Hand-over after the visit to the toy buyer

They want a remote-control humanoid toy robot for children at home, on smooth indoor floors. It should glide, turn and take steps, turn its head, show moods with its eyes, talk, and fire three soft darts from over one shoulder. The arms are posed by hand. The selling point is a small cell on its back that makes electricity from salt water. It only has to help the battery, but the child fills it at the sink, so it must come off without tools and no water may reach the electronics.

What they asked for:
- 100,000 a year, as a middle-priced toy. Cost matters, but it must not feel flimsy.
- At most 420 mm tall, 260 mm wide with the arms hanging, and 1.1 kg.
- At least 0.12 m/s across the floor. The body stays within 5° of upright while it steps.
- 27 minutes of play on a charge, at an average draw of 4.5 W. It charges from a USB Micro-B lead.
- The head turns at least 30° each way by itself, and survives a child twisting it.
- A child will lean on the launcher: 20 N downward must not break it.
- Toy safety to ISO 8124-1. No dart may carry more than 0.08 J or fit the small-parts cylinder, and the battery opens only with a tool.
- It obeys their existing infrared handset, and a hand waved in front of the chest.

The maker is a plastics moulder with a hand-assembly line. Its toolroom wants moulds that open straight, with side cores only where nothing else works. The line has ordinary screwdrivers and soldering, and nobody to adjust mechanisms one by one.

**Design reasoning**

**Steps without balancing**

The brief asks for stepping, but real walking means moving the weight over one foot each time. With the legs 43 mm either side of the middle, that is 43 mm of sideways shift to stand over the middle of a foot, with powered hips and ankles to do it. On a middle-priced toy I would rather keep both feet on the floor and let them roll. Each foot gets a driven wheel at the heel and a free roller under the toe, 73 mm apart. Both motors together make it glide, opposed they turn it, and alternate pulses push one foot ahead of the other.

The body must stay upright meanwhile. Each leg is a rigid pair of shells between hip and ankle, 138 mm apart. A second link runs 12 mm behind, also 138 mm between its pins, so pelvis and foot stay parallel. The link has to be cranked forward to pass through the knee, which puts bending into it, so it is 1.2 mm galvanised steel, stamped. A rocker in the pelvis, with balls 55 mm apart, makes the legs swing in opposition. At the ±10° stops each foot has moved 138 × sin 10° = 24 mm.

A coil spring above each ankle pushes with 8 N at a 21 mm lever. It takes up the play one way and brings the feet together. The net stiffness left after the body's weight is about 250 N·mm/rad a leg, so full swing needs 250 × 0.175 / 138 = 0.3 N at the foot.

**A drive that fits in a shoe**

A motor in the hip would have to drive across two moving joints, so the motor goes in the foot, where its weight also helps. A 130 motor turns at 9,000 rpm. Three 3:1 stages on a 30 mm wheel would give 0.52 m/s, far too fast for something this tall. Four stages give 81:1, 111 rpm and 0.17 m/s.

Accelerating 1 kg at 0.5 m/s² takes 0.5 N, and I allow the same for rolling. That is 1 N × 15 mm = 15 mN·m for two wheels, or 7.5 each against 50 rated.

The bridge's current limit caps a wheel at 85 mN·m. On the last gear's 7.5 mm pitch radius that is 11.3 N on one tooth. With all of it at the tip, a tooth 1.5 mm wide, 1.03 mm high and 0.74 mm thick at the root would see 6 × 11.3 × 1.03 / (1.5 × 0.74²) = 85 MPa, too much for nylon. At 3.5 mm it is 36 MPa, against about 45 at yield for moist nylon. So only the last mesh is wide, and one nylon compound gear serves all three places in the foot, two in the neck and one in the launcher. Motor pinions and last wheels are acetal.

**A head that gets twisted**

The head needs slow motion and must hold still by itself. A 030 motor with a worm and two spur stages gives 30 × 3 × 6.6 = 594:1, about 60°/s. A worm with so shallow a thread can hardly be driven backward, so a twisted head would load the teeth. The last gear therefore grips two flats of the neck post with sprung beams, designed to slip at 0.035 N·m. A cam and a small switch find the centre again. The post is hollow, with a 7.2 mm bore for the eye board's wires. The nod is set by hand, on rubber rings.

**Arms posed by hand**

The shoulders click on an 18-tooth disc, 20° a step. A 60 g arm with its centre 65 mm out needs 0.04 N·m, and I estimate the detent at 0.10. Elbows, wrists and thumbs turn against rubber rings. The launcher stands in the right arm's way, so a moulded stop ends its swing at 113°; the left reaches 120°.

**Three darts, one motor**

Three separate releases would need three actuators. Instead, one red block of three barrels turns past a fixed cam. Pushing a dart in drives a plunger back 11 mm against its spring until a barb catches, and each third of a turn frees one barb. The spring peaks at 4.5 N, so a shot cannot exceed 4.5 N × 11 mm = 0.05 J.

Bending a barb's acetal tail 1.2 mm over a length of 14 mm takes 3 × 2,700 × 0.36 × 1.2 / 14³ = 1.3 N, and friction under the spring adds 1.1 N. Even if all of that resisted the turn at 8.6 mm radius it would be 21 mN·m, against 40 rated. Five 3:1 stages on two pins turn the block a third in under a second. A switch dropping into recesses in the breech stops it.

The pod stands on a ribbed bracket behind the right shoulder. With 20 N on the front of its hood, the lever to the bracket's web is about 77 mm, or 1.5 N·m. That presses the web's top against the torso and pulls on the lower screw alone, 17.5 mm below the upper two, with 1,540 / 17.5 = 88 N. On 4 mm of full thread this is 88 / (π × 2.6 × 4) = 2.7 MPa of shear, against some 20 for ABS.

**Water beside a circuit board**

Two magnesium-air packs in series give 3 V at 0.1 A, or 0.3 W against 4.5 W, so the cell can only help. A tank inside the torso would put one leaking seam above the boards. I hang it outside as a closed unit. The packs close windows in the tank's front wall on a foam gasket, so their terminals stay on the dry side. Two stainless studs hang the cell in keyholes and are also its poles. The child lifts it 6.5 mm and pulls.

The battery is one 14500 lithium-ion cell: 3.7 V × 0.6 Ah = 2.22 Wh, which at 4.5 W lasts 29.6 minutes. An 18650 would run longer but weighs more than twice as much, for time nobody asked for.

**Shells, wires and closing up**

At 100,000 a year the plastic pieces are injection moulded in their own colour. The shells are ABS, mostly 2 mm thick. Torso, pelvis and arms part through their joint axes, so that shafts drop into half-bearings. Where mould halves shut on each other at openings, most edges lean 3°. Cross holes in instep, shin guard, eye mask, bracket, neck case lid and shoulder shafts, the hip axles' flats and the tank's windows need side cores. Windows and visor are polycarbonate, tyres TPE, darts TPU. Wheel axles, pins, motors and switches are steel or bought parts.

Seventy-nine tapping screws hold the robot together, two of them captive in the battery door. That is a lot of driving, but nothing needs adjusting. Equipment for gluing, pressing pins and welding vent patches must be added to the line.

The foot motor's wires run through instep, knee and hollow hip axle, and the launcher's under its bracket. The main board has twelve plugs, and only the two foot plugs are alike, so most wrong connections are impossible. Leads from the rear shell have a loop, so the shell can lie beside the front while they are plugged in.

Feet are built first, then legs and pelvis, head, arms and launcher. The launcher is screwed to the rear torso shell. The others lie into the front shell before the rear one closes it with six screws. Battery and water cell go on last.

**Against the brief**

- Height: met. It is about 380 mm level, and about 392 mm with the head tipped fully back.
- Width: met. It is about 230 mm, and about 252 mm with both thumbs turned outward.
- Mass: not shown. I estimate 1,000 g with a dry cell, and up to about 90 g of water (74 × 24 × 50 mm) leaves 10 g to the limit, so the filled robot is to be weighed. If it is over, the tank must shrink.
- Speed: 0.17 m/s unloaded with plenty of torque in hand; to be tested on a floor.
- Upright within 5°: to be tested. The ankle springs push the play one way, and I estimate a 3° forward lean.
- Run time: 29.6 minutes from nominal capacity; to be tested with an aged cell. One that has lost a tenth gives 26.6, so it must start with more than 0.6 Ah. USB Micro-B: met.
- Head turn: met, ±35°. The clutch's slip torque is to be tested, since it depends on moulded beams. Past 35° a twist lands on a 4.4 mm peg of the neck case's lid, whose strength is to be worked out.
- 20 N on the launcher: to be tested. The bracket's screws have plenty in hand, but the bracket itself is an estimate, under 30 MPa with 5 mm of droop. Standing free, the robot starts to roll sideways below 15 N, because the pod hangs outside the wheels. A bare sole, 2 mm up, would touch only at about 4°, with 20 × 33 = 660 N·mm tipping the robot and about 510 holding it. The sole, one moulding for both feet, therefore has a low skid along each long edge, 0.8 mm off the floor and 24 mm outside the wheels' edge. It touches at 0.8 / 24 = 0.033 rad, or 1.9°. I estimate the pod to be 21 mm outside the skid by then and the robot's centre of mass 58 mm inside it, so 20 × 21 = 420 N·mm stands against 9.8 × 58 = 570. Play in the legs eats into that, so the gap is to be settled by test with 20 N on the pod. Cutting the mould deeper lowers the skids, but a smaller gap may scrape on door sills. Pushed over 8 mm outside the pod's middle it still tips, and the hood reaches 19 mm, so the skids must move outward or the pod inward.
- Dart energy: below 0.05 J by calculation, with the spring's 4.5 N; to be measured. Small parts: the cylinder is 57.1 mm deep, but a dart can lie aslant in it, and its longest slant is √(57.1² + 31.7²) = 65.3 mm. A 62 mm dart could go in, so this one is 66 mm long. The margin is thin; to be tested in the gauge.
- Rest of ISO 8124-1: to be tested. The filler caps come off by hand and fit the small-parts cylinder, so the buyer must settle the age grade.
- Battery behind a tool: met. Water cell off without tools: met. Dry electronics: to be tested; the keyholes open above the main board and may need a shield.
- Handset, hand waving, eye moods and speech: to be tested.
- Cost: not costed; parts, moulds and labour are to be priced before release.

Three weak spots remain. With a full tank the toes lift at an estimated 1.2 m/s², so the controller must ramp the motors at 0.5, and heel skids 1.2 mm off the floor catch the rest. If both legs are forced the same way, the rocker bends until the stops take over, at an estimated 70 to 90 N a ball. What its arms stand is to be worked out; closer stops would spare them. And a loaded dart stands 41 mm out of its muzzle, the price of its length.

design.py (build123d, millimetres) builds the pieces and their assembly, and ends with product, the parts list, where each made piece names the folder of its shop programs. Its other words: bodies: what moves as one, the first standing still; joins: how the copies of a body hold; joints: a tree, each at 0 in the pose drawn; flexible: thin and springy; stops: copies that meet at the end of a range; loops: pins that close a linkage; couples: gears, screws, belts and cables; followers: pushed along until they touch; rolls: how it runs on the floor; springs: their two ends; cables: drawn only; order: each copy with the way it comes from, and how far; show: about six seconds of the product at work; along: threaded on before the wire is fixed; beside: lies by the product; limbs: a latch, tab or flap that bends as part of its piece; yearly: how many are made in a year; spec: the ratings, loads, sizes and flows of such a product; drives: what moves each axis; tools: tool points with their payload. Part 1 of 4:

FILE: design.py
"""Yearoo 22005"Hydropower" toy robot. x is to its left, y to its back, z up."""

import math
from bisect import bisect
from functools import cache
from itertools import accumulate

from build123d import *


def tan(degrees):
    return math.tan(math.radians(degrees))


def polar(r, degrees, centre=(0, 0)):
    return centre[0] + r * math.cos(math.radians(degrees)), centre[1] + r * math.sin(math.radians(degrees))


def rect(u0, u1, v0, v1, r=0):
    (u0, u1), (v0, v1) = sorted((u0, u1)), sorted((v0, v1))
    return [(u0, v0, r), (u1, v0, r), (u1, v1, r), (u0, v1, r)]


# ---------------------------------------------------------------- skeleton
LEG_X, HIP_Z, KNEE, ANKLE = 43, 186, (-2, 124), (0, 48)
SHOULDER_X, SHOULDER_Z, ARM_X, ARM_SPLAY = 60, 280, 74, 14
UPPER_ARM, FOREARM = 35, 57
NOD_Z, POD_X, POD_Z = 342, -80, 335
HIP_SWING, NECK_SWING, NOD_RANGE, SHOULDER_RANGE, ELBOW_RANGE, THUMB_RANGE = 10, 35, (-25, 5), (-30, 120), (0, 80), (-15, 40)
SHOULDER_TOPS = (SHOULDER_RANGE[1], 113)  # left and right; the launcher stands in the way of the right arm
NECK_POSE, NOD_POSE, SHOULDER_POSE, ELBOW_POSE, BARREL_POSE = -4, 3, 10, 13, 188

# ---------------------------------------------------------------- mouldings, screws and gears
WALL, THIN, RIB_DRAFT, END_DRAFT = 2.0, 1.6, 0.6, 1.0
SHUT_DRAFT = 3.0  # of the edges of openings, where a mould's halves shut on each other
ROOT_R = 0.7  # where ribs and bosses meet a wall
SCREW, SMALL = 2.6, 2.2
PILOT, BOSS = {SCREW: 2.0, SMALL: 1.7}, {SCREW: 5.5, SMALL: 4.7}
SPIGOT, SEAT, LEAD_IN = 1.0, 2.6, 0.3
MODULE, SHIFT, BACKLASH = 0.5, 0.3, 0.1
PINION, WHEEL, NECK_TEETH = 10, 30, 66
CENTRES = MODULE * (PINION + WHEEL) / 2
FACE, LAST_FACE, STAGE, PINION_LENGTH, GEAR_PIN = 1.5, 3.5, 2.0, 2.5, 1.5  # the last mesh of a train carries its whole torque, and is the wide one
GEAR_LENGTH, SHORT_GEAR_LENGTH = STAGE + LAST_FACE + 0.1, 2 * STAGE - 0.15
GATE_R, GATE_POCKET = 4.6, (2.6, 0.5)

# ---------------------------------------------------------------- foot; rows are y, left, right, bottom, top, fullness
FOOT = [(-74, -31, 31, 0, 42, 2.4), (-34, -32, 32, 0, 44, 2.5), (-10, -31, 31, 0, 44, 2.8), (15, -29.5, 29.5, 0, 44, 3.2), (49, -28, 28, 0, 44, 3.6)]
FOOT_ENDS = dict(start=(40, 2.5, 2.1), end=(17, 3, 2.6))
FOOT_OPENING = [(-16, 11.5, 2), (13, 11.5, 2), (16, 60, 0), (-37, 60, 0), (-31, 36, 20)]
TONGUE = [(-8.5, -45, 3.5), (8.5, -45, 3.5), (8.5, -33, 3.5), (-8.5, -33, 3.5)]
INSTEP = [(-35, -29.3, 29.3, 0, 40, 2.5), (-27, -29.2, 29.2, 0, 35, 2.6), (-10, -28.4, 28.4, 0, 34, 2.5), (22, -26.4, 26.4, 0, 31, 2.1)]
SOLE_Z, SOLE_TOP, HEEL, HEEL_R, GUARD_Y = 2, 9, (25, 42), 21, -14
# the inside of the foot
HUMP = [(-21.3, -10, 4), (21.3, -10, 4), (21.3, 41.5, 4), (-10.5, 41.5, 4), (-10.5, 30, 2), (-21.3, 30, 4)]
HUMP_TOP, TOWER, TOWER_TOP = 27.5, rect(-10, 10, -8, 18.5, 4), 56
LINK_OFFSET, LINK_PIN, ANKLE_JOURNAL = 12, 3, 8.4
LINK_HIP, LINK_FOOT = (LINK_OFFSET, HIP_Z), (ANKLE[0] + LINK_OFFSET, ANKLE[1])
ANKLE_SPRING, ANKLE_SPRING_Z, ANKLE_SPRING_Y = (9, 0.9, 13.5), 69, GUARD_Y + WALL + 0.1  # outer, wire, fitted length
HORN_Y = ANKLE_SPRING_Y + ANKLE_SPRING[2]
HEEL_LOWEST = polar(math.dist(HEEL, ANKLE), math.degrees(math.atan2(HEEL[1] - ANKLE[1], HEEL[0] - ANKLE[0])) - HIP_SWING, ANKLE)
AXLE, AXLE_D, AXLE_HUB, TYRE_D, TYRE_W, RIM_D = (27, 15), 3, 6, 30, 8, 25
IDLER, IDLER_D, IDLER_PIN = (-46, 10), 20, 3
COVER_SCREWS, INSTEP_SCREWS = [(-19, -48), (19, -48), (-16.5, 35)], [(-13, 14), (13, -30)]
SKIDS, SKID_Z = [(-7.5, 44.5), (7.5, 44.5)], 1.2
EDGE_SKID, EDGE_SKID_Z = [(27, -44, 1), (30, -44, 1), (27.8, 30, 1), (24.8, 30, 1)], 0.8
CASE = rect(-24.7, 39.2, 5.1, 24.9, 3)
CASE_X, CASE_SEAM, CASE_WALL, FIRST_STAGE_X = (4.5, 17.4), 13.5, 1.4, 6.3
CASE_SCREWS = [(-20, 15), (36, 9.4)]
FOOT_SHAFTS = [(AXLE[0] - CENTRES * (3 - k), AXLE[1]) for k in range(3)]
FOOT_PIN_X, FOOT_PIN_LENGTH, AXLE_END = (CASE_X[0], CASE_X[0] + 1, CASE_X[0] + 1), 12, 4.7
FOOT_MOTOR = (AXLE[0] - 4 * CENTRES, AXLE[1])

# ---------------------------------------------------------------- right leg; rows are z, front, back, inner side, outer side, fullness
THIGH = [(129, -15, 12, -16, 16, 4), (142, -17.5, 14.5, -18.5, 18, 4), (156, -20.5, 17.5, -22.5, 19.5, 3.6), (165, -21.5, 18.5, -23, 20, 3.6),
         (175, -21, 19, -13, 20, 3.8), (186, -19.5, 19.5, -13, 19, 3.8), (205.5, -19.5, 19.5, -13, 16, 3.8)]
SHIN = [(24, -30, 41, -23.5, 23.5, 6), (50, -30, 39, -23.5, 23.5, 5), (70, -30, 33, -23, 23, 4.5), (92, -30, 25, -22, 22, 4), (119, -27, 14, -20.5, 20.5, 4)]
SHIN_EDGE, SHIN_EDGE_X, SHIN_LAND_Z = [(-40, 10, 0), (60, 10, 0), (60, 36.2, 0), (4, 34.2, 0), (-15, 46.2, 0), (-40, 46.7, 0)], 25, 116.3
HIP_PAD = [(-3, 167, 3), (5, 167, 3), (9, 198, 7), (-9, 198, 7)]
KNEE_R, KNEE_W, KNEE_FACE, KNEE_DRAFT, HEEL_W, HEEL_FACE = 13, 14, 22.5, 4, 22.2, 27
SHIN_DOT, PLUG_FACE, HEEL_DISC_D = (0, 83), 22.4, 30
# shin guard; rows are z, right, left, front, back, fullness
GUARD = [(46, -23.2, 23.2, -27.5, 0, 3), (66, -22.8, 22.8, -28, 0, 2.9), (85, -22.2, 22.2, -30, 0, 2.8), (102, -21.5, 21.5, -33, 0, 2.6), (122, -21, 21, -35, 0, 2.4)]
GUARD_RIDGE = [(-11, 51, 0), (11, 51, 0), (5, 96, 4), (-5, 96, 4)]
# the inside of the leg
LEG_SCREWS, KNEE_SLOT = [(-10, 194), (-9, 176), SHIN_DOT, HEEL], 7.4
HIP_D, HIP_BORE, HIP_FLAT, HIP_OUTBOARD, CRANK_D, FORK_Z, FORK_X, FORK_GAP, PRONG = 12, 6.6, 4.5, 14.5, 4, 198, 27.5, 2.05, 3.6
LINK = [(LINK_OFFSET - 4, HIP_Z + 4, 3.9), (LINK_OFFSET - 4, 181, 10), (-7, 136, 10), (-7, 114, 10), (LINK_OFFSET - 3.5, 88, 10), (LINK_OFFSET - 3.5, ANKLE[1] - 3.5, 3.4),
        (LINK_OFFSET + 3.5, ANKLE[1] - 3.5, 3.4), (LINK_OFFSET + 3.5, 93, 10), (4, 112, 10), (4, 138, 10), (LINK_OFFSET + 4, 181, 10), (LINK_OFFSET + 4, HIP_Z + 4, 3.9)]
LINK_T, LINK_EYES = 1.2, [(LINK_HIP, CRANK_D + 0.1), (LINK_FOOT, LINK_PIN + 0.1)]

# ---------------------------------------------------------------- pelvis; rows are z, right, left, front, back, fullness (back, front)
PELVIS = [(165.5, -21, 21, -23, 22, (6, 4)), (172, -24.5, 24.5, -24, 22.5, (7, 4.4)), (179, -29.3, 29.3, -25.5, 23, (7, 4.6)),
          (192, -29.6, 29.6, -26.5, 23, (7, 4.6)), (206.5, -29.6, 29.6, -24.5, 23, (7, 4.6))]
CODPIECE, PELVIS_EYE = [(-13, 160, 0), (13, 160, 0), (8.5, 196, 3), (-8.5, 196, 3)], (21, 191)
# the inside and back of the pelvis
PELVIS_TOP, PELVIS_SCREWS, WAIST_SCREWS = PELVIS[-1][0], [(-11, 174), (11, 174)], [(-20, 213), (20, 213)]
TAB_T, TAB_HALF, ROCKER_PIN = 2.4, 6.3, 5
HIP_KEY_X, SWITCH_Z, USB_Z, PANEL_PART_Y, EAR_PITCH = (16.5, 18.7), 198.5, 186, 16.6, 15
EAR_SCREWS, EAR_PILOT = [(s * EAR_PITCH / 2, z) for z in (SWITCH_Z, USB_Z) for s in (1, -1)], 5.2

# ---------------------------------------------------------------- torso; rows are z, right, left, front, back, fullness (back, front)
TORSO = [(207, -37, 37, -20, 22, (4, 3.4)), (214, -38.5, 38.5, -24, 25, (4, 3.4)), (225, -44, 44, -31.5, 29, (4, 3.2)),
         (242, -49, 49, -38, 33, (4, 3)), (262, -53, 53, -41, 34, (4, 3)), (279, -54, 54, -37.5, 33.5, (4, 3)),
         (292, -54, 54, -30, 31, (3.8, 3)), (306, -53, 53, -27, 30, (3, 2.8))]
TORSO_TOP, SHOULDER_R, COLLAR_R, COLLAR_Z = (15, 2, 2.6), 20.5, 22, 307.5
PANEL = [(-28, 208.5, 3), (28, 208.5, 3), (35.5, 220, 10), (49, 268, 40), (48.5, 292, 9), (-48.5, 292, 9), (-49, 268, 40), (-35.5, 220, 10)]
KEYHOLE = [(-6.5, 223, 5.5), (6.5, 223, 5.5), (12.5, 243, 8), (26.5, 252, 14), (24.5, 283, 22), (-24.5, 283, 22), (-26.5, 252, 14), (-12.5, 243, 8)]
RING_W, PANEL_PROUD, PAD_PROUD = 3.4, 1.9, 2.5
WINDOWS, WINDOW_Z = [(-12, 8), (0, 9.5), (12, 8)], 262
BUTTON, BUTTON_Z = [(0, 232, 1.2), (5.6, 251, 3.4), (-5.6, 251, 3.4)], 246.5
PANEL_RINGS, MICROPHONE = [(-27, 233), (27, 233)], (35, 276)
RING_TAIL = [(28.2, 229, 0), (31.2, 223, 8), (28.2, 214, 0), (29.4, 213.6, 0), (32.6, 223, 9), (29.4, 229.5, 0)]
PETAL = [(2.2, -0.8, 0.5), (5.5, -2, 3), (9, -0.5, 0.4), (9, 0.5, 0.4), (5.5, 2, 3), (2.2, 0.8, 0.5)]
SHIELD, SHIELD_PROUD = [(-11, 254.8, 6), (11, 254.8, 6), (19.5, 259.5, 5), (16, 275, 13), (-16, 275, 13), (-19.5, 259.5, 5)], PAD_PROUD + 0.5
SIDE_DOT_Z = 246
# the inside and back of the torso
TORSO_SCREWS = [(-25, 297), (25, 297), (-39, 235), (39, 235)]
PANEL_SCREWS, PANEL_SEAT = [(-36, 259), (36, 259), (0, 215)], 18
CHEST_BOARD, CHEST_BOARD_Y, CHEST_SCREWS = rect(-22, 22, 232, 281, 3), -26, [(-18, 248), (18, 248)]
MAIN_BOARD, MAIN_BOARD_Y, MAIN_SCREWS, BOARD_T = rect(-33, 33, 220, 264, 3), -6, [(-28.5, 242), (28.5, 242)], 1.6
NECK_CASE_SCREWS, NECK_CASE_Y = [(-16, 290), (16, 290)], -19
BATTERY_Z, BATTERY_Y, DOOR_Y, DOOR_SCREWS_X = 256, 22.4, 30, 32.5
DOOR = rect(-37, 37, BATTERY_Z - 9.6, BATTERY_Z + 9.6, 3)
PLUG_BAY, PLUG_BAY_Y, DOOR_SCREW, DOOR_NECK = rect(-14, 14, BATTERY_Z - 5.5, BATTERY_Z + 5.5, 1), 9, 9.5, (1.6, 5.5)
LENS_SEAT, LENS_FLANGE, LIGHT_PIPE_END = 40, 0.9, 30.6
SPEAKER, SPEAKER_Y, SPEAKER_D, SPEAKER_H, CLAMP_X = (0, 226.5), 19, 29, 7, 19.5
STUD_X, STUD_Z, KEYHOLE_RISE, CELL_PAD_Y, CONTACT_Y, CONTACT_Z, CONTACT_PILOT = 12, 281, 6.5, 38, 31.6, 271.5, 5.3
BRACKET_SCREWS, BRACKET_Y, BRACKET_WEB, BRACKET_WIRE = [(-33, 290), (-33, 273), (-47, 291)], 33.5, 4, (-36.2, 281.5)
CELL_CATCH = (0, 271)
SHAFT_D, SPRING_SEAT_X, DETENT_X, DETENT_R, DETENT_W, DETENT_TEETH = 11, 41, 54.6, 10, 22, 18
LUG_R, LUG_W = 14, 4
NECK_JOURNAL, MICROPHONE_SEAT, MICROPHONE_SIZE = 18, 31, (6, 2.2)

# ---------------------------------------------------------------- head, held level: its side outline (y, z, radius) and its plan
HEAD = [(-45.5, 315.8, 7), (-30, 315, 60), (-19, 315.4, 9), (8, 348, 12), (29.5, 358, 7), (30.5, 377.5, 7), (-30, 380.5, 30), (-42, 379.7, 11), (-48, 348, 90)]
HEAD_PLAN = [(-38, -62, 0), (38, -62, 0), (40, -30, 50), (31, 48, 0), (-31, 48, 0), (-40, -30, 50)]
HEAD_SEAM, HEAD_CROWN_Y, HEAD_EDGE, HEAD_TAPER = -30, 150, 5.5, 4
VISOR = [(-29, 328.5, 7), (29, 328.5, 7), (32.5, 362, 60), (33, 392, 0), (-33, 392, 0), (-32.5, 362, 60)]
VISOR_END, VISOR_BACK, CHIN_SLOT = 21, 3.6, rect(-5, 5, 320.2, 322.8, 1.2)
EYES = [(s * (6 + 5 * i), 355 + 4.5 * k) for s in (-1, 1) for i in range(4) for k in range(4)]
KNUCKLE_R, KNUCKLE_W, NECK_R, NECK_FOOT = 22, 14, 15, COLLAR_Z + 0.3
# the inside of the head and the neck's drive
HEAD_SCREWS, MASK_BOSSES, MASK_SCREWS = [(-24, 322), (24, 322)], [(-24, 341), (24, 341)], [(-13, 321.6), (13, 321.6)]
MASK = [(-17, 318.5, 2), (17, 318.5, 2), (17, 329, 2), (27.5, 336, 3), (27.5, 366, 3), (23, 371.5, 3), (-23, 371.5, 3), (-27.5, 366, 3), (-27.5, 336, 3), (-17, 329, 2)]
MASK_Y, EYE_BOARD_Y, EYE_SCREWS = (-35.5, -33.7), -32.3, [(-23.5, 350.5), (23.5, 350.5)]
EYE_BOARD = [(-27, 347, 1), (27, 347, 1), (27, 367, 1), (23.5, 371.5, 1), (-23.5, 371.5, 1), (-27, 367, 1)]
FIN_T, NOD_RING_GAP, MASK_RIB_Y, VISOR_LEDGE_Z = 3, 1.2, -24.5, 374.15
FIN = [(-35, 320.6, 0), (MASK_RIB_Y, 320.6, 0), (-22, 330, 4), (5.5, NOD_Z - 5, 0), (5.5, NOD_Z + 6, 0), (-35, NOD_Z + 6, 0)]
NECK_STEM, NECK_FLATS, NECK_BORE, CAM_R, CAM_Z = 12, 10.8, 7.2, 12, (285.6, 290)
NECK_DOWEL = (7.6, sum(CAM_Z) / 2)
NECK_CASE, NECK_CASE_Z, NECK_GEAR_Z, WORM_Z = rect(-19, 35, NECK_CASE_Y, 27.6, 4), (265.8, 283.3, 284.9), 279, 275
NECK_STAGE_Z = WORM_Z - FACE / 2
NECK_LID_SCREWS, NECK_GEAR_H, NECK_LAND_Z = [(29.5, -14), (-14, 22.6)], 4, 276.4
NECK_BEARING, NECK_CLOSER = 70, 0.07  # the last mesh is set closer by part of its bearings' play
NECK_SHAFTS = [polar(CENTRES, 0, second := polar(MODULE * (PINION + NECK_TEETH) / 2 - NECK_CLOSER, NECK_BEARING)), second]
WORM_AT, WORM_D, WORM_ROOT, WORM_BORE, WORM_LENGTH, WORM_LEAD = (NECK_SHAFTS[0][0] + CENTRES, NECK_SHAFTS[0][1], WORM_Z), 6.1, 4.1, 1.45, 8, math.pi * MODULE
NECK_MOTOR_Y, NECK_PIN_Z, NECK_WIRE, CENTRE_SWITCH_Y = 11, 269.8, (12.5, 2), 13.5

# ---------------------------------------------------------------- left arm, about the elbow; rows are z, inner, outer, front, back, fullness
UPPER = [(15, -23, 17.5, -20, 20, 2.7), (26, -25, 17.5, -20, 20, 2.6), (42, -28, 15.5, -20, 20, 2.4), (58, -32, 11, -20, 20, 2.3)]
UPPER_ENDS, SHOULDER_DOT = dict(start=(9, 3, 2.8), end=(30, 2, 2)), 38
FORE = [(-FOREARM, -18.3, 18.3, -17.3, 17.3, 3.8), (-34, -19.3, 19.3, -18.3, 18.3, 3.6), (-21, -18.8, 18.8, -17.3, 17.3, 3.5),
        (-10, -17, 17, -15, 15, 3.6), (-2, -16, 16, -13, 13, 4), (12.5, -15, 15, -12.5, 12.5, 4)]
CUFF = [(-FOREARM, -20, 19, -18, 18, 4.2), (-54, -20.8, 19.8, -18.8, 18.8, 4.2), (-42, -21, 20.2, -19.2, 19.2, 4.2)]
FORE_PLATE, CUFF_DOT = [(-25, -41, 0), (10, -41, 2), (8.5, -12, 5), (-25, -9, 0)], (-1, -49.5)
FORE_DOT_Z = -16
# left hand, about the wrist: corners x, z, radius
HAND = [(-12, -0.4, 3), (-13.5, -13, 3), (-3, -14.5, 3), (0.5, -19, 3), (-3, -24.5, 3), (-15, -27, 4), (-14, -37, 4), (3, -34.5, 7), (14, -23, 7), (15.5, -11, 8), (11.5, -0.4, 3.5)]
HAND_DEPTH, FINGER_W, FINGER_STEP = 14, 7, 1.0
THUMB = [(-5.3, -4.9, 3.2), (-12, -4.9, 3.2), (-22.5, -14, 4), (-18, -25, 3), (-10.5, -24.5, 2.4), (-11, -19, 2), (-14.3, -15.5, 1), (-11, -12.1, 1), (-5.3, -12.1, 3.2)]
THUMB_PIVOT, THUMB_W = (-9, -8.5), 11
# the inside of the arm
ARM_SCREWS, FORE_SCREWS, HAND_SCREW = [(0, UPPER_ARM), (9.5, 25.4)], [(0, -21), (0, -41)], (5.5, -9.5)
LINK_HALF, LINK_NECK, LINK_FLANGE, LINK_FLANGE_END, TRUNNION_D, WRIST_D = 8, 7.5, (18.7, 20.7), 10.5, 5, 9
WRIST_RING_Z, ELBOW_RING_X, THUMB_PIN_DEPTH, THUMB_RING_SEAT = 3.5, 9.2, 3.3, 1.26

# ---------------------------------------------------------------- launcher, about its axis; rows are y, bottom, top, right, left, fullness
POD = [(-44, -15.5, 15.5, -15.5, 15.5, 2), (-28, -17.3, 17.3, -16.8, 16.8, 2.05), (-8, -20, 19, -17.5, 17.5, 2.2), (8, -20, 19.3, -16.3, 16.3, 2.45), (36, -17, 19.3, -13, 13, 2.7)]
POD_END, COVER_GAP, COVER_PROUD = (10, 2.4, 2.4), 0.1, 1.7
HOOD_EDGE = [(-60, -30, 0), (60, -30, 0), (60, 5, 0), (-17, 5, 3), (-24, 1.5, 1), (-29, 1.5, 1), (-33, 8, 3), (-43, 11, 0), (-43.5, 30, 0), (-60, 30, 0)]
JAW_EDGE = [(-60, 30, 0), (-60, -30, 0), (-41, -30, 0), (-40, -12.5, 0), (-24, -10.5, 8), (-12, -3.5, 2), (-6, -3.5, 2), (-4, -12, 4), (3, -16, 0), (3.5, -30, 0), (60, -30, 0), (60, 30, 0)]
POST, POST_W = rect(9, 29, -29.4, -8, 4), 8
TUBE_R, TUBE_D, MUZZLE_Y, MUZZLE_BORE, DISC_D, DISC_Y = 7.2, 10, -55, 6.4, 27, -47
BRACKET = [(-91, 9, 3), (-69, 9, 3), (-27, 22, 3), (-27, BRACKET_Y + BRACKET_WEB + 0.1, 2), (-83.5, BRACKET_Y + BRACKET_WEB + 0.1, 3), (-91, 30, 5)]
BRACKET_Z = (301, POD_Z + POST[0][1] - 0.1)
DART_D, DART_HEAD = 6, 8.6
DART_LENGTH, DART_SHANK = 66, 27  # longer than the longest slant of the small-parts cylinder, 65.3
# the inside of the launcher
POD_SCREWS, HOOD_PEGS, JAW_PEGS = [(17, -7), (19, -23.6)], (-26, 14), (-33, -14)
BREECH_Y, PLUNGER_Y, STROKE, BARB, CATCH_BEND, CHAMBER_D = (-17, -15), -41, 11, 0.8, 5, 7.1
TAIL_T, BARB_LENGTH, LEDGE, CAM_NOSE, PLUNGER_HEAD = 1.2, 3.4, 0.7, 7.1, 2.9  # the barb overlaps the ledge by 0.7; the cam pushes it in by 1.2
WEB = [(-29, 302, 0), (-83, 302, 0), (-83, 292, 2), (-54, 277, 3), (-39, 268.6, 3), (-29, 268.6, 3)]
POD_MOTOR_Y, POD_STAGE_Y, POD_PIN_Y, POD_PIN_LENGTH, GUN_PLATE_Y, GUN_FRAME_Y = 7, 3.7, (7.6, 6.2), 16, (-10.8, -8.2), 4.8
GUN_PLATE = [(-3.6, -13.6, 2), (3.6, -13.6, 2), (13.6, -3, 2), (13.6, 5.5, 2), (8, 14.3, 2), (0, 14.5, 0), (-8, 14.3, 2), (-13.6, 5.5, 2), (-13.6, -3, 2)]
GUN_SCREWS, INDEX_R, INDEX_Y, INDEX_DEPTH, INDEX_PRESS = [(-10.7, 2), (10.7, 2)], 11.8, -7.5, 1.1, 0.2
TUBE_DRAFT, DART_FIN, DART_KEY = 0.55, 0.95, 1.4
PLUNGER_LUG_R, PLUNGER_LUG_W, LUG_SLOT_W = 4.5, 1.3, 1.6

# ---------------------------------------------------------------- water cell
CELL_FRONT, CELL_Z, FILLER, FILLER_Z = CELL_PAD_Y + 0.1, (238, 292, 300), (20.5, 57), 304
CELL = [(-39, CELL_FRONT, 14), (39, CELL_FRONT, 14), (39, 75, 17), (7, 75, 12), (0, 66, 2), (-7, 75, 12), (-39, 75, 17)]
# its inside
CELL_WALL, CELL_SEAM, STUD_D, STUD_LENGTH, STUD_HEAD = 1.8, 47, 3, 7, (6.4, 1.4)
PACK, PACK_X, PACK_Z, PACK_FLANGE, GASKET_T, GASKET_HOLE = (20, 9, 40), 17, 246.5, (3, 1.6), 2, 5.8
PACK_Y = CELL_SEAM - 0.7 * GASKET_T  # the underside of its flange
CELL_GASKET = rect(-(reach := PACK_X + PACK[0] / 2 + PACK_FLANGE[0]), reach, PACK_Z - PACK_FLANGE[0], PACK_Z + PACK[2] + PACK_FLANGE[0], 3.5)
CELL_SCREWS, CELL_BOSS_Y, CELL_BOSS_ROOT, CELL_SEAT_Y = [(0, 251), (0, 285.5)], 41.2, 0.5, 40
CONTACT_T, CONTACT_W, CONTACT_BEND, CONTACT_KNEE = 0.15, 7, 24, 50
CAP_CEILING, VENT_D = 1.4, 4.4

# ---------------------------------------------------------------- bought units and the plugs of the boards
MOTOR_130, MOTOR_030 = (20, 15, 25, 2, 9.5), (15.5, 12, 18.6, 1.5, 8)  # across, over the flats, length, shaft, its length
BATTERY, EAR_T, SWITCH_TRAVEL, PUSH_TRAVEL, CENTRE_TRAVEL = (14.4, 52), 0.4, 3, 0.3, 1.6
BUTTON_PLAY, CENTRE_PRESS = 0.5, 1.0
# x, z, series and ways; only the feet's two are alike
PLUGS = {"left foot": (24, 224.5, "ZH", 2), "charger": (12, 224.5, "PH", 2), "speaker": (0, 224.5, "PicoBlade", 2), "switch": (-12, 224.3, "XH", 2), "right foot": (-24, 224.5, "ZH", 2),
         "battery": (23.5, 259, "PH", 3), "neck": (14.3, 259, "ZH", 3), "eyes": (4, 259, "ZH", 5), "centre switch": (-5.3, 259, "PicoBlade", 3), "launcher": (-13.8, 259, "ZH", 4),
         "water cell": (-24.6, 259, "PH", 4), "chest": (-23, 251.5, "ZH", 10)}
PITCH = {"XH": 2.5, "PH": 2, "ZH": 1.5, "PicoBlade": 1.25}
CHEST_PLUG, EYE_PLUG, MICROPHONE_PADS = (-12, 237), (9, 351), (16, 275.5)

# ---------------------------------------------------------------- shapes that many features share
TOP = Plane.XY                                       # across x, y; height z
FRONT = Plane.XZ                                     # across x, z; height -y
SIDE = Plane.YZ                                      # across y, z; height x
UPRIGHT = Plane((0, 0, 0), (0, 0, 1), (0, 1, 0))     # rows of z, x, y
SIDEWAYS = Plane((0, 0, 0), (0, 0, 1), (-1, 0, 0))   # rows of z, y, -x
LENGTHWISE = Plane((0, 0, 0), (0, 1, 0), (0, 0, 1))  # rows of y, -x, z


def inset(corners, by):
    """An outline of corners (u, v, radius), anticlockwise, moved inward."""
    out = []
    for a, b, c in zip(corners[-1:] + corners, corners, corners[1:] + corners):
        p, q = (Vector(b[:2]) - Vector(a[:2])).normalized(), (Vector(c[:2]) - Vector(b[:2])).normalized()
        moved = Vector(b[:2]) + Vector(-p.Y - q.Y, p.X + q.X) * (by / (1 + p.dot(q)))
        out.append((moved.X, moved.Y, b[2] and max(b[2] - math.copysign(1, p.cross(q).Z) * by, 0.2)))
    return out


def outline(corners, height=0):
    """The closed wire through corners (u, v, radius)."""
    ends, edges = [], []
    for a, b, c in zip(corners[-1:] + corners, corners, corners[1:] + corners):
        at = Vector(*b[:2], height)
        p, q = (Vector(*a[:2], height) - at).normalized(), (Vector(*c[:2], height) - at).normalized()
        half = math.acos(p.dot(q)) / 2
        ends.append((at + p * (b[2] / math.tan(half)), at + (p + q).normalized() * (b[2] / math.sin(half) - b[2]), at + q * (b[2] / math.tan(half))))
    for corner, arc, following in zip(corners, ends, ends[1:] + ends):
        if corner[2]:
            edges.append(Edge.make_three_point_arc(*arc))
        edges.append(Edge.make_line(arc[2], following[0]))
    return Wire(edges)


def slab(plane, corners, h0, h1, draft=1.0, edge=0):
    """An outline, true to size at height h0, drawn to h1 while it leans in by the draft; the far edge may be rounded."""
    if draft:
        solid = Solid.make_loft([outline(corners, h0), outline(inset(corners, abs(h1 - h0) * tan(draft)), h1)], ruled=True)
    else:
        solid = Solid.extrude(Face(outline(corners, h0)), (0, 0, h1 - h0))
    if edge:
        solid = solid.fillet(edge, solid.edges().filter_by_position(Axis.Z, h1 - 0.01, h1 + 0.01))
    return plane * solid


def turned(plane, at, profile):
    """A solid of revolution from corners (radius, height[, rounding]) about the plane's normal through at."""
    face = Face(Plane.XZ * outline([(*p, 0)[:3] for p in profile]))
    return plane * Pos(*at) * Rot(0, 0, 37) * Solid.revolve(face, 360, Axis.Z)


def peg(plane, at, d, h0, h1, draft=1.0, edge=0):
    """A round post of diameter d at h0 that leans in toward h1."""
    return turned(plane, at, [(0, h0), (d / 2, h0), (d / 2 - abs(h1 - h0) * tan(draft), h1, edge), (0, h1)])


def rod(plane, at, d, h0, h1):
    return peg(plane, at, d, h0, h1, 0)


def pin_hole(plane, at, d, h0, h1):
    """A cored hole of diameter d at its mouth, h0."""
    return peg(plane, at, d, h0, h1, RIB_DRAFT)


def ring(plane, at, d, bore, h0, h1, draft=1.0):
    """A tube, true to size at h0, whose wall thins toward h1."""
    lean = abs(h1 - h0) * tan(draft)
    return turned(plane, at, [(bore / 2, h0), (d / 2, h0), (d / 2 - lean, h1), (bore / 2 + lean, h1)])


def block(x0, x1, y0, y1, z0, z1):
    return slab(TOP, rect(x0, x1, y0, y1), z0, z1, 0)


def beyond(plane, side, height=0):
    """All that lies on one side of a height."""
    return slab(plane, rect(-500, 500, -500, 500), height, height + side * 500, 0)


def union(first, *others):
    return first.fuse(*others) if others else first


def section(x, y0, y1, z0, z1, n, mid, slope, side):
    """The outline across X at x: y0 to y1 wide at height mid, z0 to z1 high. n: 2 an ellipse, 6 nearly square. Both halves lean in from mid by slope."""
    y, half, edges = (y0 + y1) / 2, (y1 - y0) / 2, []
    for high, power in [(z1 - mid, n[0]), (z0 - mid, n[1])][side < 0:2 - (side > 0)]:
        lean = min(slope * abs(high), 0.6 * half)
        turns = [k * math.pi / 200 for k in range(201)]
        rise = [math.sin(t) ** (2 / power) if 0 < k < 200 else 0 for k, t in enumerate(turns)]
        fine = [(y + (half - lean * r) * math.copysign(abs(math.cos(t)) ** (2 / power), math.cos(t)), mid + high * r) for t, r in zip(turns, rise)]
        run = [0, *accumulate(math.dist(a, b) for a, b in zip(fine, fine[1:]))]
        spots = [(bisect(run, s := run[-1] * k / 12) - 1, s) for k in range(1, 12)]
        points = [fine[0], *([a + (b - a) * (s - run[i]) / (run[i + 1] - run[i]) for a, b in zip(fine[i], fine[i + 1])] for i, s in spots), fine[-1]]
        ways = [Vector(0, -lean, way * high).normalized() * (run[-1] / 12) for way in (1, -1)]
        edges.append(Edge.make_spline([Vector(x, *p) for p in points], ways, parameters=list(range(13)), scale=False))
    return Wire(edges + [Edge.make_line((x, y0, mid), (x, y1, mid))] * abs(side))


def through(rows, x):
    """The row at x, on curves that pass through the given rows and never overshoot them."""
    rates = [[(v - u) / (b[0] - a[0]) for u, v in zip(a, b)] for a, b in zip(rows, rows[1:])]
    slopes = [rates[0], *([2 * p * q / (p + q) if p * q > 0 else 0 for p, q in zip(a, b)] for a, b in zip(rates, rates[1:])), rates[-1]]
    k = min(max(bisect([r[0] for r in rows], x) - 1, 0), len(rows) - 2)
    h = rows[k + 1][0] - rows[k][0]
    t = (x - rows[k][0]) / h
    return [(1 + 2 * t) * (1 - t) ** 2 * a + t * (1 - t) ** 2 * h * p + t * t * (3 - 2 * t) * b + t * t * (t - 1) * h * q
            for a, b, p, q in zip(rows[k], rows[k + 1], slopes[k], slopes[k + 1])]


def laid(rows, wall, mid, start, end, count):
    """Rows at even steps along the outline, moved inward by wall. An end (depth, fullness across, fullness in height) closes round; one without is cut square."""
    rows = [(*r[:5], *(r[5] if isinstance(r[5], tuple) else (r[5], r[5]))) for r in rows]
    x0, x1 = (r[0] + way * (wall if how else -abs(wall) / 2) for r, way, how in ((rows[0], 1, start), (rows[-1], -1, end)))
    fine = []
    for k in range(241):
        x = x0 + (x1 - x0) * (1 - math.cos(math.pi * (0.012 + 0.976 * k / 240))) / 2
        row, before, after = through(rows, x), through(rows, x - 2), through(rows, x + 2)
        y0, y1, z0, z1 = (row[i] + wall * math.hypot(1, (after[i] - before[i]) / 4) * (1 if i % 2 else -1) for i in range(1, 5))
        fy = fz = 1
        for how, left in ((start, x - x0), (end, x1 - x)):
            if how and left < how[0] - wall:
                fy, fz = ((1 - (1 - left / (how[0] - wall)) ** p) ** (1 / p) for p in how[1:])
        y = (y0 + y1) / 2
        if min(fy, fz) > 0.1:
            fine.append((x, y + (y0 - y) * fy, y + (y1 - y) * fy, mid + (z0 - mid) * fz, mid + (z1 - mid) * fz, *row[5:]))
    run = [0, *accumulate(math.hypot(b[0] - a[0], max(abs(v - u) for u, v in zip(a[1:5], b[1:5]))) for a, b in zip(fine, fine[1:]))]
    spots = [(min(bisect(run, s := run[-1] * k / (count - 1)), len(run) - 1) - 1, s) for k in range(count)]
    return [[a + (b - a) * (s - run[i]) / (run[i + 1] - run[i]) for a, b in zip(fine[i], fine[i + 1])] for i, s in spots]


def body(at, rows, wall=0.0, side=0, mid=0, start=None, end=None, draft=2.0, count=22):
    """A smooth solid through rows, moved inward by wall. side gives the half above or below mid; a room reaches a little past it."""
    parting, mid = mid - side * max(wall, 0) / 5, mid - side * 0.9
    rows = laid(rows, wall, mid, start, end, count)
    near = [(rows[max(k - 1, 0)], rows[min(k + 1, len(rows) - 1)]) for k in range(len(rows))]
    steep = [min(math.hypot(1, max(abs(b[1] - a[1]), abs(b[2] - a[2])) / (b[0] - a[0])), 4) for a, b in near]
    fan = lambda x: Pos(x, 0, mid) * Rot(0, side * END_DRAFT * (rows[0][0] + rows[-1][0] - 2 * x) / (rows[-1][0] - rows[0][0]), 0) * Pos(-x, 0, -mid)
    solid = Solid.make_loft([Location(at) * fan(r[0]) * section(*r[:5], r[5:], mid, tan(draft) * s, side) for r, s in zip(rows, steep)])
    return (solid & beyond(at, side, parting)).solid() if side else solid


def cut(*solids):
    add(list(solids), mode=Mode.SUBTRACT)


def raised(skin, *outlines):
    """Pads that stand as high as a larger skin."""
    add([solid for shape in outlines for solid in (skin & shape).solids()])


def hollow(room, *standing):
    """Takes out the room, but for the bosses and ribs that stand in it."""
    add((room.cut(*standing) if standing else room).solids(), mode=Mode.SUBTRACT)


def rounded(shape, radius, where):
    """The shape with those of its sharp edges rounded for whose middle `where` holds."""
    solids = []
    for solid in shape.solids():
        faces = {}
        for face in solid.faces():
            for edge in face.edges():
                faces.setdefault(edge, []).append(face)
        sharp = [e for e, pair in faces.items() if len(pair) == 2 and where(at := e @ 0.5) and pair[0].normal_at(at).get_angle(pair[1].normal_at(at)) > 30]
        solids.append(solid.fillet(radius, sharp) if sharp else solid)
    return Part(solids)


def blend(part, radius, where):
    """Rounds sharp edges of the part that is being built."""
    add(rounded(part.part, radius, where), mode=Mode.REPLACE)


def mirrored(piece):
    with BuildPart() as other_hand:
        add(piece)
        mirror(about=Plane.YZ, mode=Mode.REPLACE)
    return other_hand.part


def rib(plane, u0, u1, v0, v1, tip, side, length=45):
    """A rib with its free edge at height tip; it thickens toward the wall on that side."""
    return slab(plane, rect(u0, u1, v0, v1), tip, tip + side * length, -RIB_DRAFT)


def boss(plane, at, tip, side, d=SCREW, depth=14, length=45):
    """A post for a tapping screw, with its pilot hole; it runs from its tip toward the wall on that side."""
    pilot, r, root = PILOT[d] / 2, BOSS[d] / 2, tip + side * length
    return turned(plane, at, [(pilot, tip), (r, tip), (r + length * tan(RIB_DRAFT), root), (0, root), (0, tip + side * depth), (pilot - depth * tan(RIB_DRAFT), tip + side * depth)])


def spigot(plane, at, tip, side, d=SCREW):
    """The end of a boss, which locates the other half."""
    pilot, r, root, end = PILOT[d] / 2, BOSS[d] / 2 - 0.45, tip + side * 0.5, tip - side * SPIGOT
    return turned(plane, at, [(pilot, root), (r, root), (r, end + side * LEAD_IN), (r - LEAD_IN, end), (pilot, end)])


def lead_in(d, mouth, inward=1):
    """The countersink at the mouth of a bore along z."""
    return turned(TOP, (0, 0), [(0, mouth - inward), (d / 2 + LEAD_IN + 1, mouth - inward), (d / 2 - 0.2, mouth + inward * (LEAD_IN + 0.2)), (0, mouth + inward * (LEAD_IN + 0.2))])


def well(plane, at, floor, side, d=SCREW):
    """The post round a sunk screw head; it runs from its floor toward the wall on that side."""
    return peg(plane, at, BOSS[d] + 2.7, floor, floor + side * 60, -RIB_DRAFT)


def well_hole(plane, at, floor, side, d=SCREW):
    """Socket for the spigot, clearance hole and room for the head."""
    socket, clear, head, seat = BOSS[d] / 2 - 0.35, d / 2 + 0.15, BOSS[d] / 2, floor + side * SEAT
    return turned(plane, at, [(0, floor - side * 0.2), (socket, floor - side * 0.2), (socket, floor + side * SPIGOT), (clear, floor + side * SPIGOT), (clear, seat),
                              (head, seat), (head + 60 * tan(RIB_DRAFT), seat + side * 60), (0, seat + side * 60)])


def place(plane, at, height, way=1, angle=0):
    """Where a piece lies whose z runs along the plane's normal, or against it."""
    return Location(plane) * Pos(*at, height) * Rot(0, 0, angle) * Rot(90 - 90 * way, 0, 0)


def teeth(count):
    """The face of an involute gear with a tooth on +x. Pinions are shifted outward and wheels inward."""
    shift, pitch, pressure = SHIFT * (1 if count == PINION else -1), MODULE * count / 2, math.radians(20)
    base, root, tip = pitch * math.cos(pressure), pitch - MODULE * (1.25 - shift), pitch + MODULE * (min(shift, 0.1) + 1)
    involute = lambda a: math.tan(a) - a
    half = lambda r: math.degrees((math.pi / 2 + 2 * shift * math.tan(pressure)) / count - BACKLASH / 4 / pitch + involute(pressure) - involute(math.acos(min(base / r, 1))))
    radii, edges = (root, (root + tip) / 2, tip), []
    for k in range(count):
        a = 360 * k / count
        rise, fall = [polar(r, a - half(r)) for r in radii], [polar(r, a + half(r)) for r in radii[::-1]]
        edges += [Edge.make_three_point_arc(*rise), Edge.make_line(rise[2], fall[0]), Edge.make_three_point_arc(*fall),
                  Edge.make_line(fall[2], polar(root, a + 360 / count - half(root)))]
    return Face(Wire(edges))


def meshed(angle, count, other, toward):
    """The angle at which a gear of `other` teeth, lying in direction `toward`, meshes with one of `count` teeth that stands at `angle`."""
    return toward + 180 + 180 / other - (angle - toward) * count / other


# ================================================================ gears
def pinion(bore):
    with BuildPart() as gear:
        extrude(teeth(PINION), PINION_LENGTH)
        cut(rod(TOP, (0, 0), bore, -1, 5), lead_in(bore, 0))
    return gear.part


def make_pinion():
    return pinion(1.96)  # pressed on the 2 mm shaft of a 130 motor


def compound_gear(length):
    with BuildPart() as gear:
        extrude(teeth(WHEEL), FACE)
        extrude(teeth(PINION), length)
        cut(rod(TOP, (0, 0), GEAR_PIN + 0.1, -1, length + 1), peg(TOP, (GATE_R, 0), GATE_POCKET[0], -0.1, GATE_POCKET[1], 15))  # bore, and the pocket that sinks its gate
    return gear.part


def make_compound_gear():
    return compound_gear(GEAR_LENGTH)


def make_short_compound_gear():
    """For the launcher's light stages, where gears share their pins."""
    return compound_gear(SHORT_GEAR_LENGTH)


def last_wheel():
    """Cored between hub and rim."""
    hub, rim = AXLE_HUB / 2 + 0.1, MODULE * WHEEL / 2 - 2.2
    return extrude(teeth(WHEEL), LAST_FACE, mode=Mode.PRIVATE) - turned(TOP, (0, 0), [(hub, LAST_FACE + 0.1), (hub + 0.1, FACE + 0.3, 0.8), (rim - 0.1, FACE + 0.3, 0.8), (rim, LAST_FACE + 0.1)])


def make_axle_gear():
    with BuildPart() as gear:
        add([last_wheel(), rod(TOP, (0, 0), AXLE_HUB, 0.5, LAST_FACE + 2)])
        cut(rod(TOP, (0, 0), AXLE_D - 0.08, -1, LAST_FACE + 3), lead_in(AXLE_D - 0.08, 0))
    return gear.part


# ================================================================ foot
@cache
def foot_skin(wall):
    return body(LENGTHWISE, FOOT, wall, 1, SOLE_TOP, **FOOT_ENDS, count=28)


def foot_opening():
    return [slab(SIDE, FOOT_OPENING, -40, 40, 0), rod(SIDE, (HEEL_LOWEST[0] + 0.9, HEEL_LOWEST[1] + 1), 2 * HEEL_R + 3.6, -41, 41)]


def tongue(wall):
    return slab(TOP, inset(TONGUE, wall), 30 - wall, 53 - wall, 2, 2.6 - wall * 0.9)


def make_foot_cover():
    x, y = COVER_SCREWS[2]
    with BuildPart() as cover:
        add([foot_skin(0), tongue(0)])
        hollow(union(foot_skin(WALL), tongue(WALL)),
               *[boss(TOP, at, SOLE_TOP, 1) for at in COVER_SCREWS[:2]], boss(TOP, (x, y), SOLE_TOP, 1, depth=7.4), rib(TOP, -35, x - 2, y - 0.8, y + 0.8, SOLE_TOP, 1),
               *[rib(TOP, s * 6.4, s * 7.9, IDLER[0] - 4, IDLER[0] + 0.9, IDLER[1] + IDLER_PIN / 2 + 0.05, 1) for s in (-1, 1)])
        cut(*foot_opening())
        add([spigot(TOP, at, SOLE_TOP, 1) for at in COVER_SCREWS])
    return cover.part


@cache
def instep_skin(wall):
    return union((body(LENGTHWISE, INSTEP, wall, 1, SOLE_TOP, end=(9, 3, 2), count=14) - rod(SIDE, HEEL_LOWEST, 2 * (HEEL_R + 0.5 + wall), -40, 40)).solid(),
                 slab(TOP, inset(HUMP, wall), SOLE_TOP - wall / 5, HUMP_TOP - wall, 0.7, 2.4 - wall),
                 slab(TOP, inset(TOWER, wall), 20 - wall, TOWER_TOP - wall, 1, 3 - wall))


def instep_pin_holes():
    return [rod(SIDE, ANKLE, ANKLE_JOURNAL + 0.2, -60, 60), rod(SIDE, LINK_FOOT, LINK_PIN - 0.02, -60, 60)]


def instep_wheel_arch():
    return slab(TOP, rect(-6.3, 6.3, 14.6, 48), 0, 31, SHUT_DRAFT)


def instep_link_slot():
    return slab(TOP, rect(-LINK_T / 2 - 0.3, LINK_T / 2 + 0.3, 5.8, 20), TOWER_TOP - 5, TOWER_TOP + 3, -1)


def instep_window():
    """Under the spring's blade; the motor's plug passes through it."""
    return slab(TOP, rect(-3.6, 3.6, -4.8, HORN_Y + 2.8), TOWER_TOP - 3, ANKLE_SPRING_Z - 3.4, SHUT_DRAFT)


def make_instep():
    top, z = CASE[2][1] - 0.04, ANKLE_SPRING_Z
    slope = slab(SIDE, [(0, 50, 0), (16, 50, 0), (HORN_Y + 1, z + 3, 0), (0, z + 3, 0)], -9, 9, 0)
    with BuildPart() as instep:
        add(instep_skin(0))
        hollow(instep_skin(THIN), *[boss(TOP, at, SOLE_TOP, 1) for at in INSTEP_SCREWS],
               *[rib(TOP, 6.2, 17, y, y + 1.5, top, 1) for y in (-18, 22, 30)])  # they clamp the gear case on the sole
        add(slab(TOP, rect(-7.2, 7.2, HORN_Y - 0.1, HORN_Y + 2.1, 0.5), TOWER_TOP - 0.5, z + 4.6, RIB_DRAFT))  # horn that seats the ankle spring
        raised(slope, *[slab(TOP, rect(s * 5.2, s * 6.7, HORN_Y + 1, 14), TOWER_TOP - 0.5, z + 4, RIB_DRAFT) for s in (-1, 1)])
        add(slab(TOP, rect(-1, 1, HORN_Y - 3, HORN_Y + 1), z - 3.4, z + 3.4, RIB_DRAFT))
        cut(*instep_pin_holes(), instep_wheel_arch(), instep_link_slot(), instep_window())
        add([spigot(TOP, at, SOLE_TOP, 1) for at in INSTEP_SCREWS])
    return instep.part


def sole_skin(wall, top):
    def plan(by, z):
        rows = laid(FOOT, by, SOLE_TOP, FOOT_ENDS["start"], FOOT_ENDS["end"], 28)
        return Wire([Edge.make_spline([(r[2], r[0], z) for r in rows] + [(r[1], r[0], z) for r in rows[::-1]], periodic=True, parameters=list(range(57)))])
    return Solid.make_loft([plan(wall + 0.5, SOLE_Z + wall), plan(wall - 0.5, top)], ruled=True)


def make_sole():
    (y0, _, _), _, (y1, _, _), _ = CASE
    floor = SOLE_Z + 1
    with BuildPart() as sole:
        add(sole_skin(0, SOLE_TOP))
        hollow(rounded(sole_skin(WALL, SOLE_TOP + 0.3), WALL / 2, lambda p: p.Z < SOLE_Z + WALL + 0.1))
        add([peg(TOP, at, BOSS[SCREW] + 2.9, floor, SOLE_TOP) for at in COVER_SCREWS + INSTEP_SCREWS])
        add([slab(TOP, rect(s * 5.6, s * 8.6, IDLER[0] - 4, IDLER[0] + 4), floor, 11.3) for s in (-1, 1)])  # idler bearings
        add([peg(TOP, at, 7.2, SOLE_Z + 0.5, SKID_Z, 3) for at in SKIDS])  # heel skids, against tipping backward
        edge_skid = slab(TOP, EDGE_SKID, SOLE_Z + 0.5, EDGE_SKID_Z, 3)
        add([edge_skid, edge_skid.mirror(Plane.YZ)])  # against rolling sideways when a child leans on the launcher
        add([slab(TOP, rect(s * 10.3, s * 11.9, IDLER[0] - 3, IDLER[0] + 3), floor, 11.3) for s in (-1, 1)])
        add([slab(TOP, rect(6, 16, y, y + 1.6), floor, CASE[0][1] + 0.04) for y in (-18, 28)])  # cradle of the gear case
        add([slab(TOP, r, floor, 8.5) for r in (rect(5, 8.5, y0 - 1.7, y0), rect(7, 15, y1, y1 + 1.7), rect(CASE_X[1], CASE_X[1] + 1.7, -14, 26), rect(CASE_X[0] - 1.7, CASE_X[0], 3, 10))])
        add(slab(TOP, rect(-24.3, -22.5, FOOT_MOTOR[0] - 3, FOOT_MOTOR[0] + 3), floor, 14))  # stop behind the motor
        add(slab(TOP, rect(-AXLE_END - 1.9, -AXLE_END - 0.1, AXLE[0] - 2.5, AXLE[0] + 2.5), floor, AXLE[1] + 2, RIB_DRAFT))  # takes the axle's end thrust
        cut(*[well_hole(TOP, at, SOLE_TOP, -1) for at in COVER_SCREWS + INSTEP_SCREWS],
            slab(TOP, rect(-4.8, 4.4, AXLE[0] - 11.5, AXLE[0] + 11.5, 1), 0, 6, 0), slab(TOP, rect(-5.4, 5.4, IDLER[0] - 9, IDLER[0] + 9, 1), 0, 6, 0),
            slab(SIDE, [(IDLER[0] - 1.56, IDLER[1] - 1.55, 1.5), (IDLER[0] + 1.56, IDLER[1] - 1.55, 1.5), (IDLER[0] + 1.7, 13, 0), (IDLER[0] - 1.7, 13, 0)], -9.5, 9.5, 0))
        blend(sole, ROOT_R, lambda p: abs(p.Z - SOLE_Z - WALL) < 0.01 and (min(math.dist((p.X, p.Y), at) for at in COVER_SCREWS + INSTEP_SCREWS) < 5 or p.X > 5.5 and p.Y > -20))
    return sole.part

def make_gear_case():
    with BuildPart() as case:
        add(slab(SIDE, CASE, CASE_SEAM, CASE_X[0], RIB_DRAFT))
        hollow(slab(SIDE, inset(CASE, CASE_WALL), CASE_SEAM, CASE_X[0] + CASE_WALL, RIB_DRAFT, CASE_WALL / 2),
               *[peg(SIDE, at, BOSS[SMALL], CASE_SEAM, 0, -RIB_DRAFT) for at in CASE_SCREWS])
        add([peg(SIDE, at, 3.8, CASE_X[0] + 0.5, FIRST_STAGE_X + k * STAGE - 0.15, RIB_DRAFT) for k, at in enumerate(FOOT_SHAFTS)])
        add(peg(SIDE, AXLE, 6, CASE_X[0] + 0.5, FIRST_STAGE_X + 2 * STAGE - 0.15))
        blend(case, ROOT_R, lambda p: abs(p.X - CASE_X[0] - CASE_WALL) < 0.01 and min(math.dist((p.Y, p.Z), at) for at in (*FOOT_SHAFTS[1:], AXLE)) < 3.1)
        y, z = FOOT_MOTOR
        add(slab(SIDE, rect(y - 11.5, y + 11.5, z - 9.3, z + 9.3, 4), CASE_X[0] + 0.5, -9, RIB_DRAFT))
        cut(slab(SIDE, rect(y - 10.1, y + 10.1, z - 7.6, z + 7.6, 2.6), CASE_X[0], -10, -RIB_DRAFT),  # seat of the 130 motor
            rod(SIDE, FOOT_MOTOR, 6.5, 0, 9), pin_hole(SIDE, AXLE, AXLE_D + 0.28, 12, 4),
            *[rod(SIDE, at, GEAR_PIN - 0.012, CASE_SEAM, x) for at, x in zip(FOOT_SHAFTS, FOOT_PIN_X)],
            *[pin_hole(SIDE, at, PILOT[SMALL], CASE_SEAM, 7) for at in CASE_SCREWS])
    return case.part


def make_gear_case_lid():
    with BuildPart() as lid:
        add(slab(SIDE, CASE, CASE_SEAM, CASE_X[1], RIB_DRAFT))
        hollow(slab(SIDE, inset(CASE, CASE_WALL), CASE_SEAM, CASE_X[1] - CASE_WALL, RIB_DRAFT),
               *[peg(SIDE, at, BOSS[SMALL], CASE_SEAM, 20, -RIB_DRAFT) for at in CASE_SCREWS])
        add([peg(SIDE, at, 3.8, CASE_X[1] - 0.5, FIRST_STAGE_X + k * STAGE + GEAR_LENGTH + 0.1, RIB_DRAFT) for k, at in enumerate(FOOT_SHAFTS[:2])])
        add([peg(SIDE, at, 4, CASE_X[1] - 0.5, x + FOOT_PIN_LENGTH + 1.2) for at, x in zip(FOOT_SHAFTS, FOOT_PIN_X)])
        cut(rod(SIDE, AXLE, AXLE_HUB + 0.2, 0, 20), *[pin_hole(SIDE, at, GEAR_PIN + 0.25, 10, x + FOOT_PIN_LENGTH + 0.15) for at, x in zip(FOOT_SHAFTS, FOOT_PIN_X)],
            *[pin_hole(SIDE, at, SMALL + 0.5, 10, 18) for at in CASE_SCREWS])
    return lid.part


def spoked(d, width, bore, hub):
    """Rim, web and hub of a wheel."""
    r, w = d / 2, width / 2
    return turned(TOP, (0, 0), [(bore / 2, -w), (hub / 2, -w), (hub / 2 + 0.1, -1), (r - 1.9, -1), (r - 1.8, -w), (r - 0.06, -w), (r, 0),
                                (r - 0.06, w), (r - 1.8, w), (r - 1.9, 1), (hub / 2 + 0.1, 1), (hub / 2, w), (bore / 2, w)])


def make_wheel():
    with BuildPart() as wheel:
        add(spoked(RIM_D + 0.1, TYRE_W, AXLE_D - 0.08, 6.6))
        cut(*[lead_in(AXLE_D - 0.08, s * TYRE_W / 2, -s) for s in (-1, 1)])
    return wheel.part


def make_tyre():
    bore = RIM_D - 0.5  # stretched over the rim
    with BuildPart() as tyre:
        with BuildSketch(Plane.XZ):
            with Locations(((TYRE_D + bore) / 4, 0)):
                RectangleRounded((TYRE_D - bore) / 2, TYRE_W, 0.8)
        revolve(axis=Axis.Z)
    return tyre.part


def make_idler():
    with BuildPart() as idler:
        add(spoked(IDLER_D, 10, IDLER_PIN + 0.25, 6.6))
    return idler.part


AXLE_LENGTH = CASE_X[1] + AXLE_END


def make_axle():
    with BuildPart() as axle:
        Cylinder(AXLE_D / 2, AXLE_LENGTH, align=(Align.CENTER, Align.CENTER, Align.MIN))
        chamfer(axle.edges().filter_by(GeomType.CIRCLE), 0.3)
    return axle.part


# ================================================================ leg; side 1 is the inner half of the right leg
@cache
def thigh(wall, side):
    return body(SIDEWAYS, THIGH, wall, -side, start=(8, 3, 3), end=(19.5, 2, 5 if side > 0 else 2.6), count=28)


def leg_skin(wall, side):
    shin = body(SIDEWAYS, SHIN, wall, -side, end=(9, 3, 3), count=18) & slab(SIDE, rect(GUARD_Y + wall, 60, 0, 130), -3 * side, 30 * side, RIB_DRAFT)
    if wall == WALL:
        shin = rounded(shin.solid(), WALL / 2, lambda p: p.Y < GUARD_Y + WALL + 1 and abs(p.X) > 15)
    return union(thigh(wall, side), shin.solid(),
                 peg(SIDE, KNEE, 2 * (KNEE_R - wall), -side * wall / 5, side * (KNEE_FACE - wall), RIB_DRAFT, 3.5 - wall),
                 peg(SIDE, HEEL, 2 * (HEEL_R - wall), -side * wall / 5, side * (HEEL_FACE - 1.4 * wall), RIB_DRAFT, 3 - wall))


def leg_notches(side):
    """Room for the knee, the foot and the guard's tab. Their edges lean toward the seam, where the mould's halves shut on each other"""
    knee = union(peg(SIDE, KNEE, 2 * KNEE_R + 0.1, side * KNEE_W, -side, -KNEE_DRAFT),
                 slab(SIDE, rect(GUARD_Y - 1, KNEE[0], SHIN_LAND_Z, KNEE[1]), side * KNEE_W, -side, -SHUT_DRAFT))  # the shin's front wall ends in a land
    below = slab(SIDE, SHIN_EDGE, side * SHIN_EDGE_X, -side, -SHUT_DRAFT) - peg(SIDE, HEEL, 2 * HEEL_R + 0.3, side * HEEL_W, side * 41, -SHUT_DRAFT)
    return [knee, below.solid(), slab(SIDE, rect(-16, -10, SHIN_DOT[1] - 5.2, SHIN_DOT[1] + 5.2), side * 1.3, -side, -SHUT_DRAFT)]


def leg_seat(at):
    """The height at which the two shells meet at this screw: the guard's tab lies between them at the shin."""
    return 1.1 if at == SHIN_DOT else 0


def ankle_post(side):
    """Half of the journal on which the foot swings, with its shoulder."""
    r = ANKLE_JOURNAL / 2
    return turned(SIDE, ANKLE, [(radius, side * h) for radius, h in ((2.6, 0.2), (r - 0.1, 0.2), (r, 9.8), (r + 1, 9.8), (r + 1.3, 30), (0, 30), (0, 21), (2.3, 21))])


def leg_half(side):
    with BuildPart() as half:
        add(leg_skin(0, side))
        if side > 0:
            posts = [well(SIDE, at, leg_seat(at), 1) for at in LEG_SCREWS] + [peg(SIDE, (0, HIP_Z), HIP_D + 4, 5.3, 20, -1)]
        else:
            raised(thigh(-0.8, -1), slab(SIDE, HIP_PAD, -8, -25, 2))
            add(peg(SIDE, SHIN_DOT, 9.5, -21, -23.3, 2, 0.6))
            posts = [boss(SIDE, at, 0, -1) for at in LEG_SCREWS[:3]] + [well(SIDE, HEEL, 0, -1), peg(SIDE, SHIN_DOT, 7, -1.1, -30, -RIB_DRAFT),
                                                                       rib(SIDE, 6, 15, HIP_Z - 9, HIP_Z - 7.5, -LINK_T / 2 - 0.4, -1),
                                                                       ring(SIDE, (0, HIP_Z), HIP_D + 2.8, HIP_D + 0.07, 6 - HIP_OUTBOARD, -30, -RIB_DRAFT)]  # the hip's second bearing
        keeper = rib(SIDE, LINK_FOOT[0] - 0.9, LINK_FOOT[0] + 0.9, LINK_FOOT[1] - 3.5, LINK_FOOT[1] + 3.5, side * 10.3, side)  # shuts in the link's pin
        pocket = [rib(SIDE, GUARD_Y + 1, ANKLE_SPRING_Y + 2.6, ANKLE_SPRING_Z + up - 0.6, ANKLE_SPRING_Z + up + 0.6, side * out, side, 25)
                  for up, out in ((-5.4, 0), (5.4, 0), (0, 4.8))]  # seats the ankle spring
        hollow(leg_skin(WALL, side), *posts, ankle_post(side), keeper, *pocket)
        cut(*leg_notches(side), peg(SIDE, HEEL, HEEL_DISC_D + 0.3, side * (HEEL_FACE - 1), side * 30, -1))
        if side > 0:
            add([slab(SIDE, rect(s * FORK_GAP, s * (FORK_GAP + PRONG), FORK_Z - 2.6, FORK_Z + 2.6), 11.5, LEG_X - FORK_X + 2.5, RIB_DRAFT) for s in (-1, 1)])  # fork for the rocker, and the hip's stop
            cut(*[well_hole(SIDE, at, leg_seat(at), 1) for at in LEG_SCREWS], pin_hole(SIDE, (0, HIP_Z), HIP_D + 0.3, 4, 15))
        else:
            add([spigot(SIDE, at, 0, -1) for at in LEG_SCREWS if at != SHIN_DOT] + [ring(SIDE, SHIN_DOT, BOSS[SCREW] - 0.9, PILOT[SCREW], -0.5, 1.1 + SPIGOT, 0)])
            add(rib(SIDE, KNEE[0] - 0.85, KNEE[0] + 0.85, KNEE[1] - 5.9, KNEE[1] + 5.9, -8.5, -1, KNEE_FACE - 9.7))  # key for the knee
            cut(pin_hole(SIDE, HEEL, PILOT[SCREW], 0.1, -9), pin_hole(SIDE, SHIN_DOT, PILOT[SCREW], 0.1, -18.5), heel_socket(),
                turned(SIDE, KNEE, [(4.5, -24), (4.7, 0.5 - KNEE_FACE), (6.3, 0.5 - KNEE_FACE), (6.5, -24)]))
    return half.part
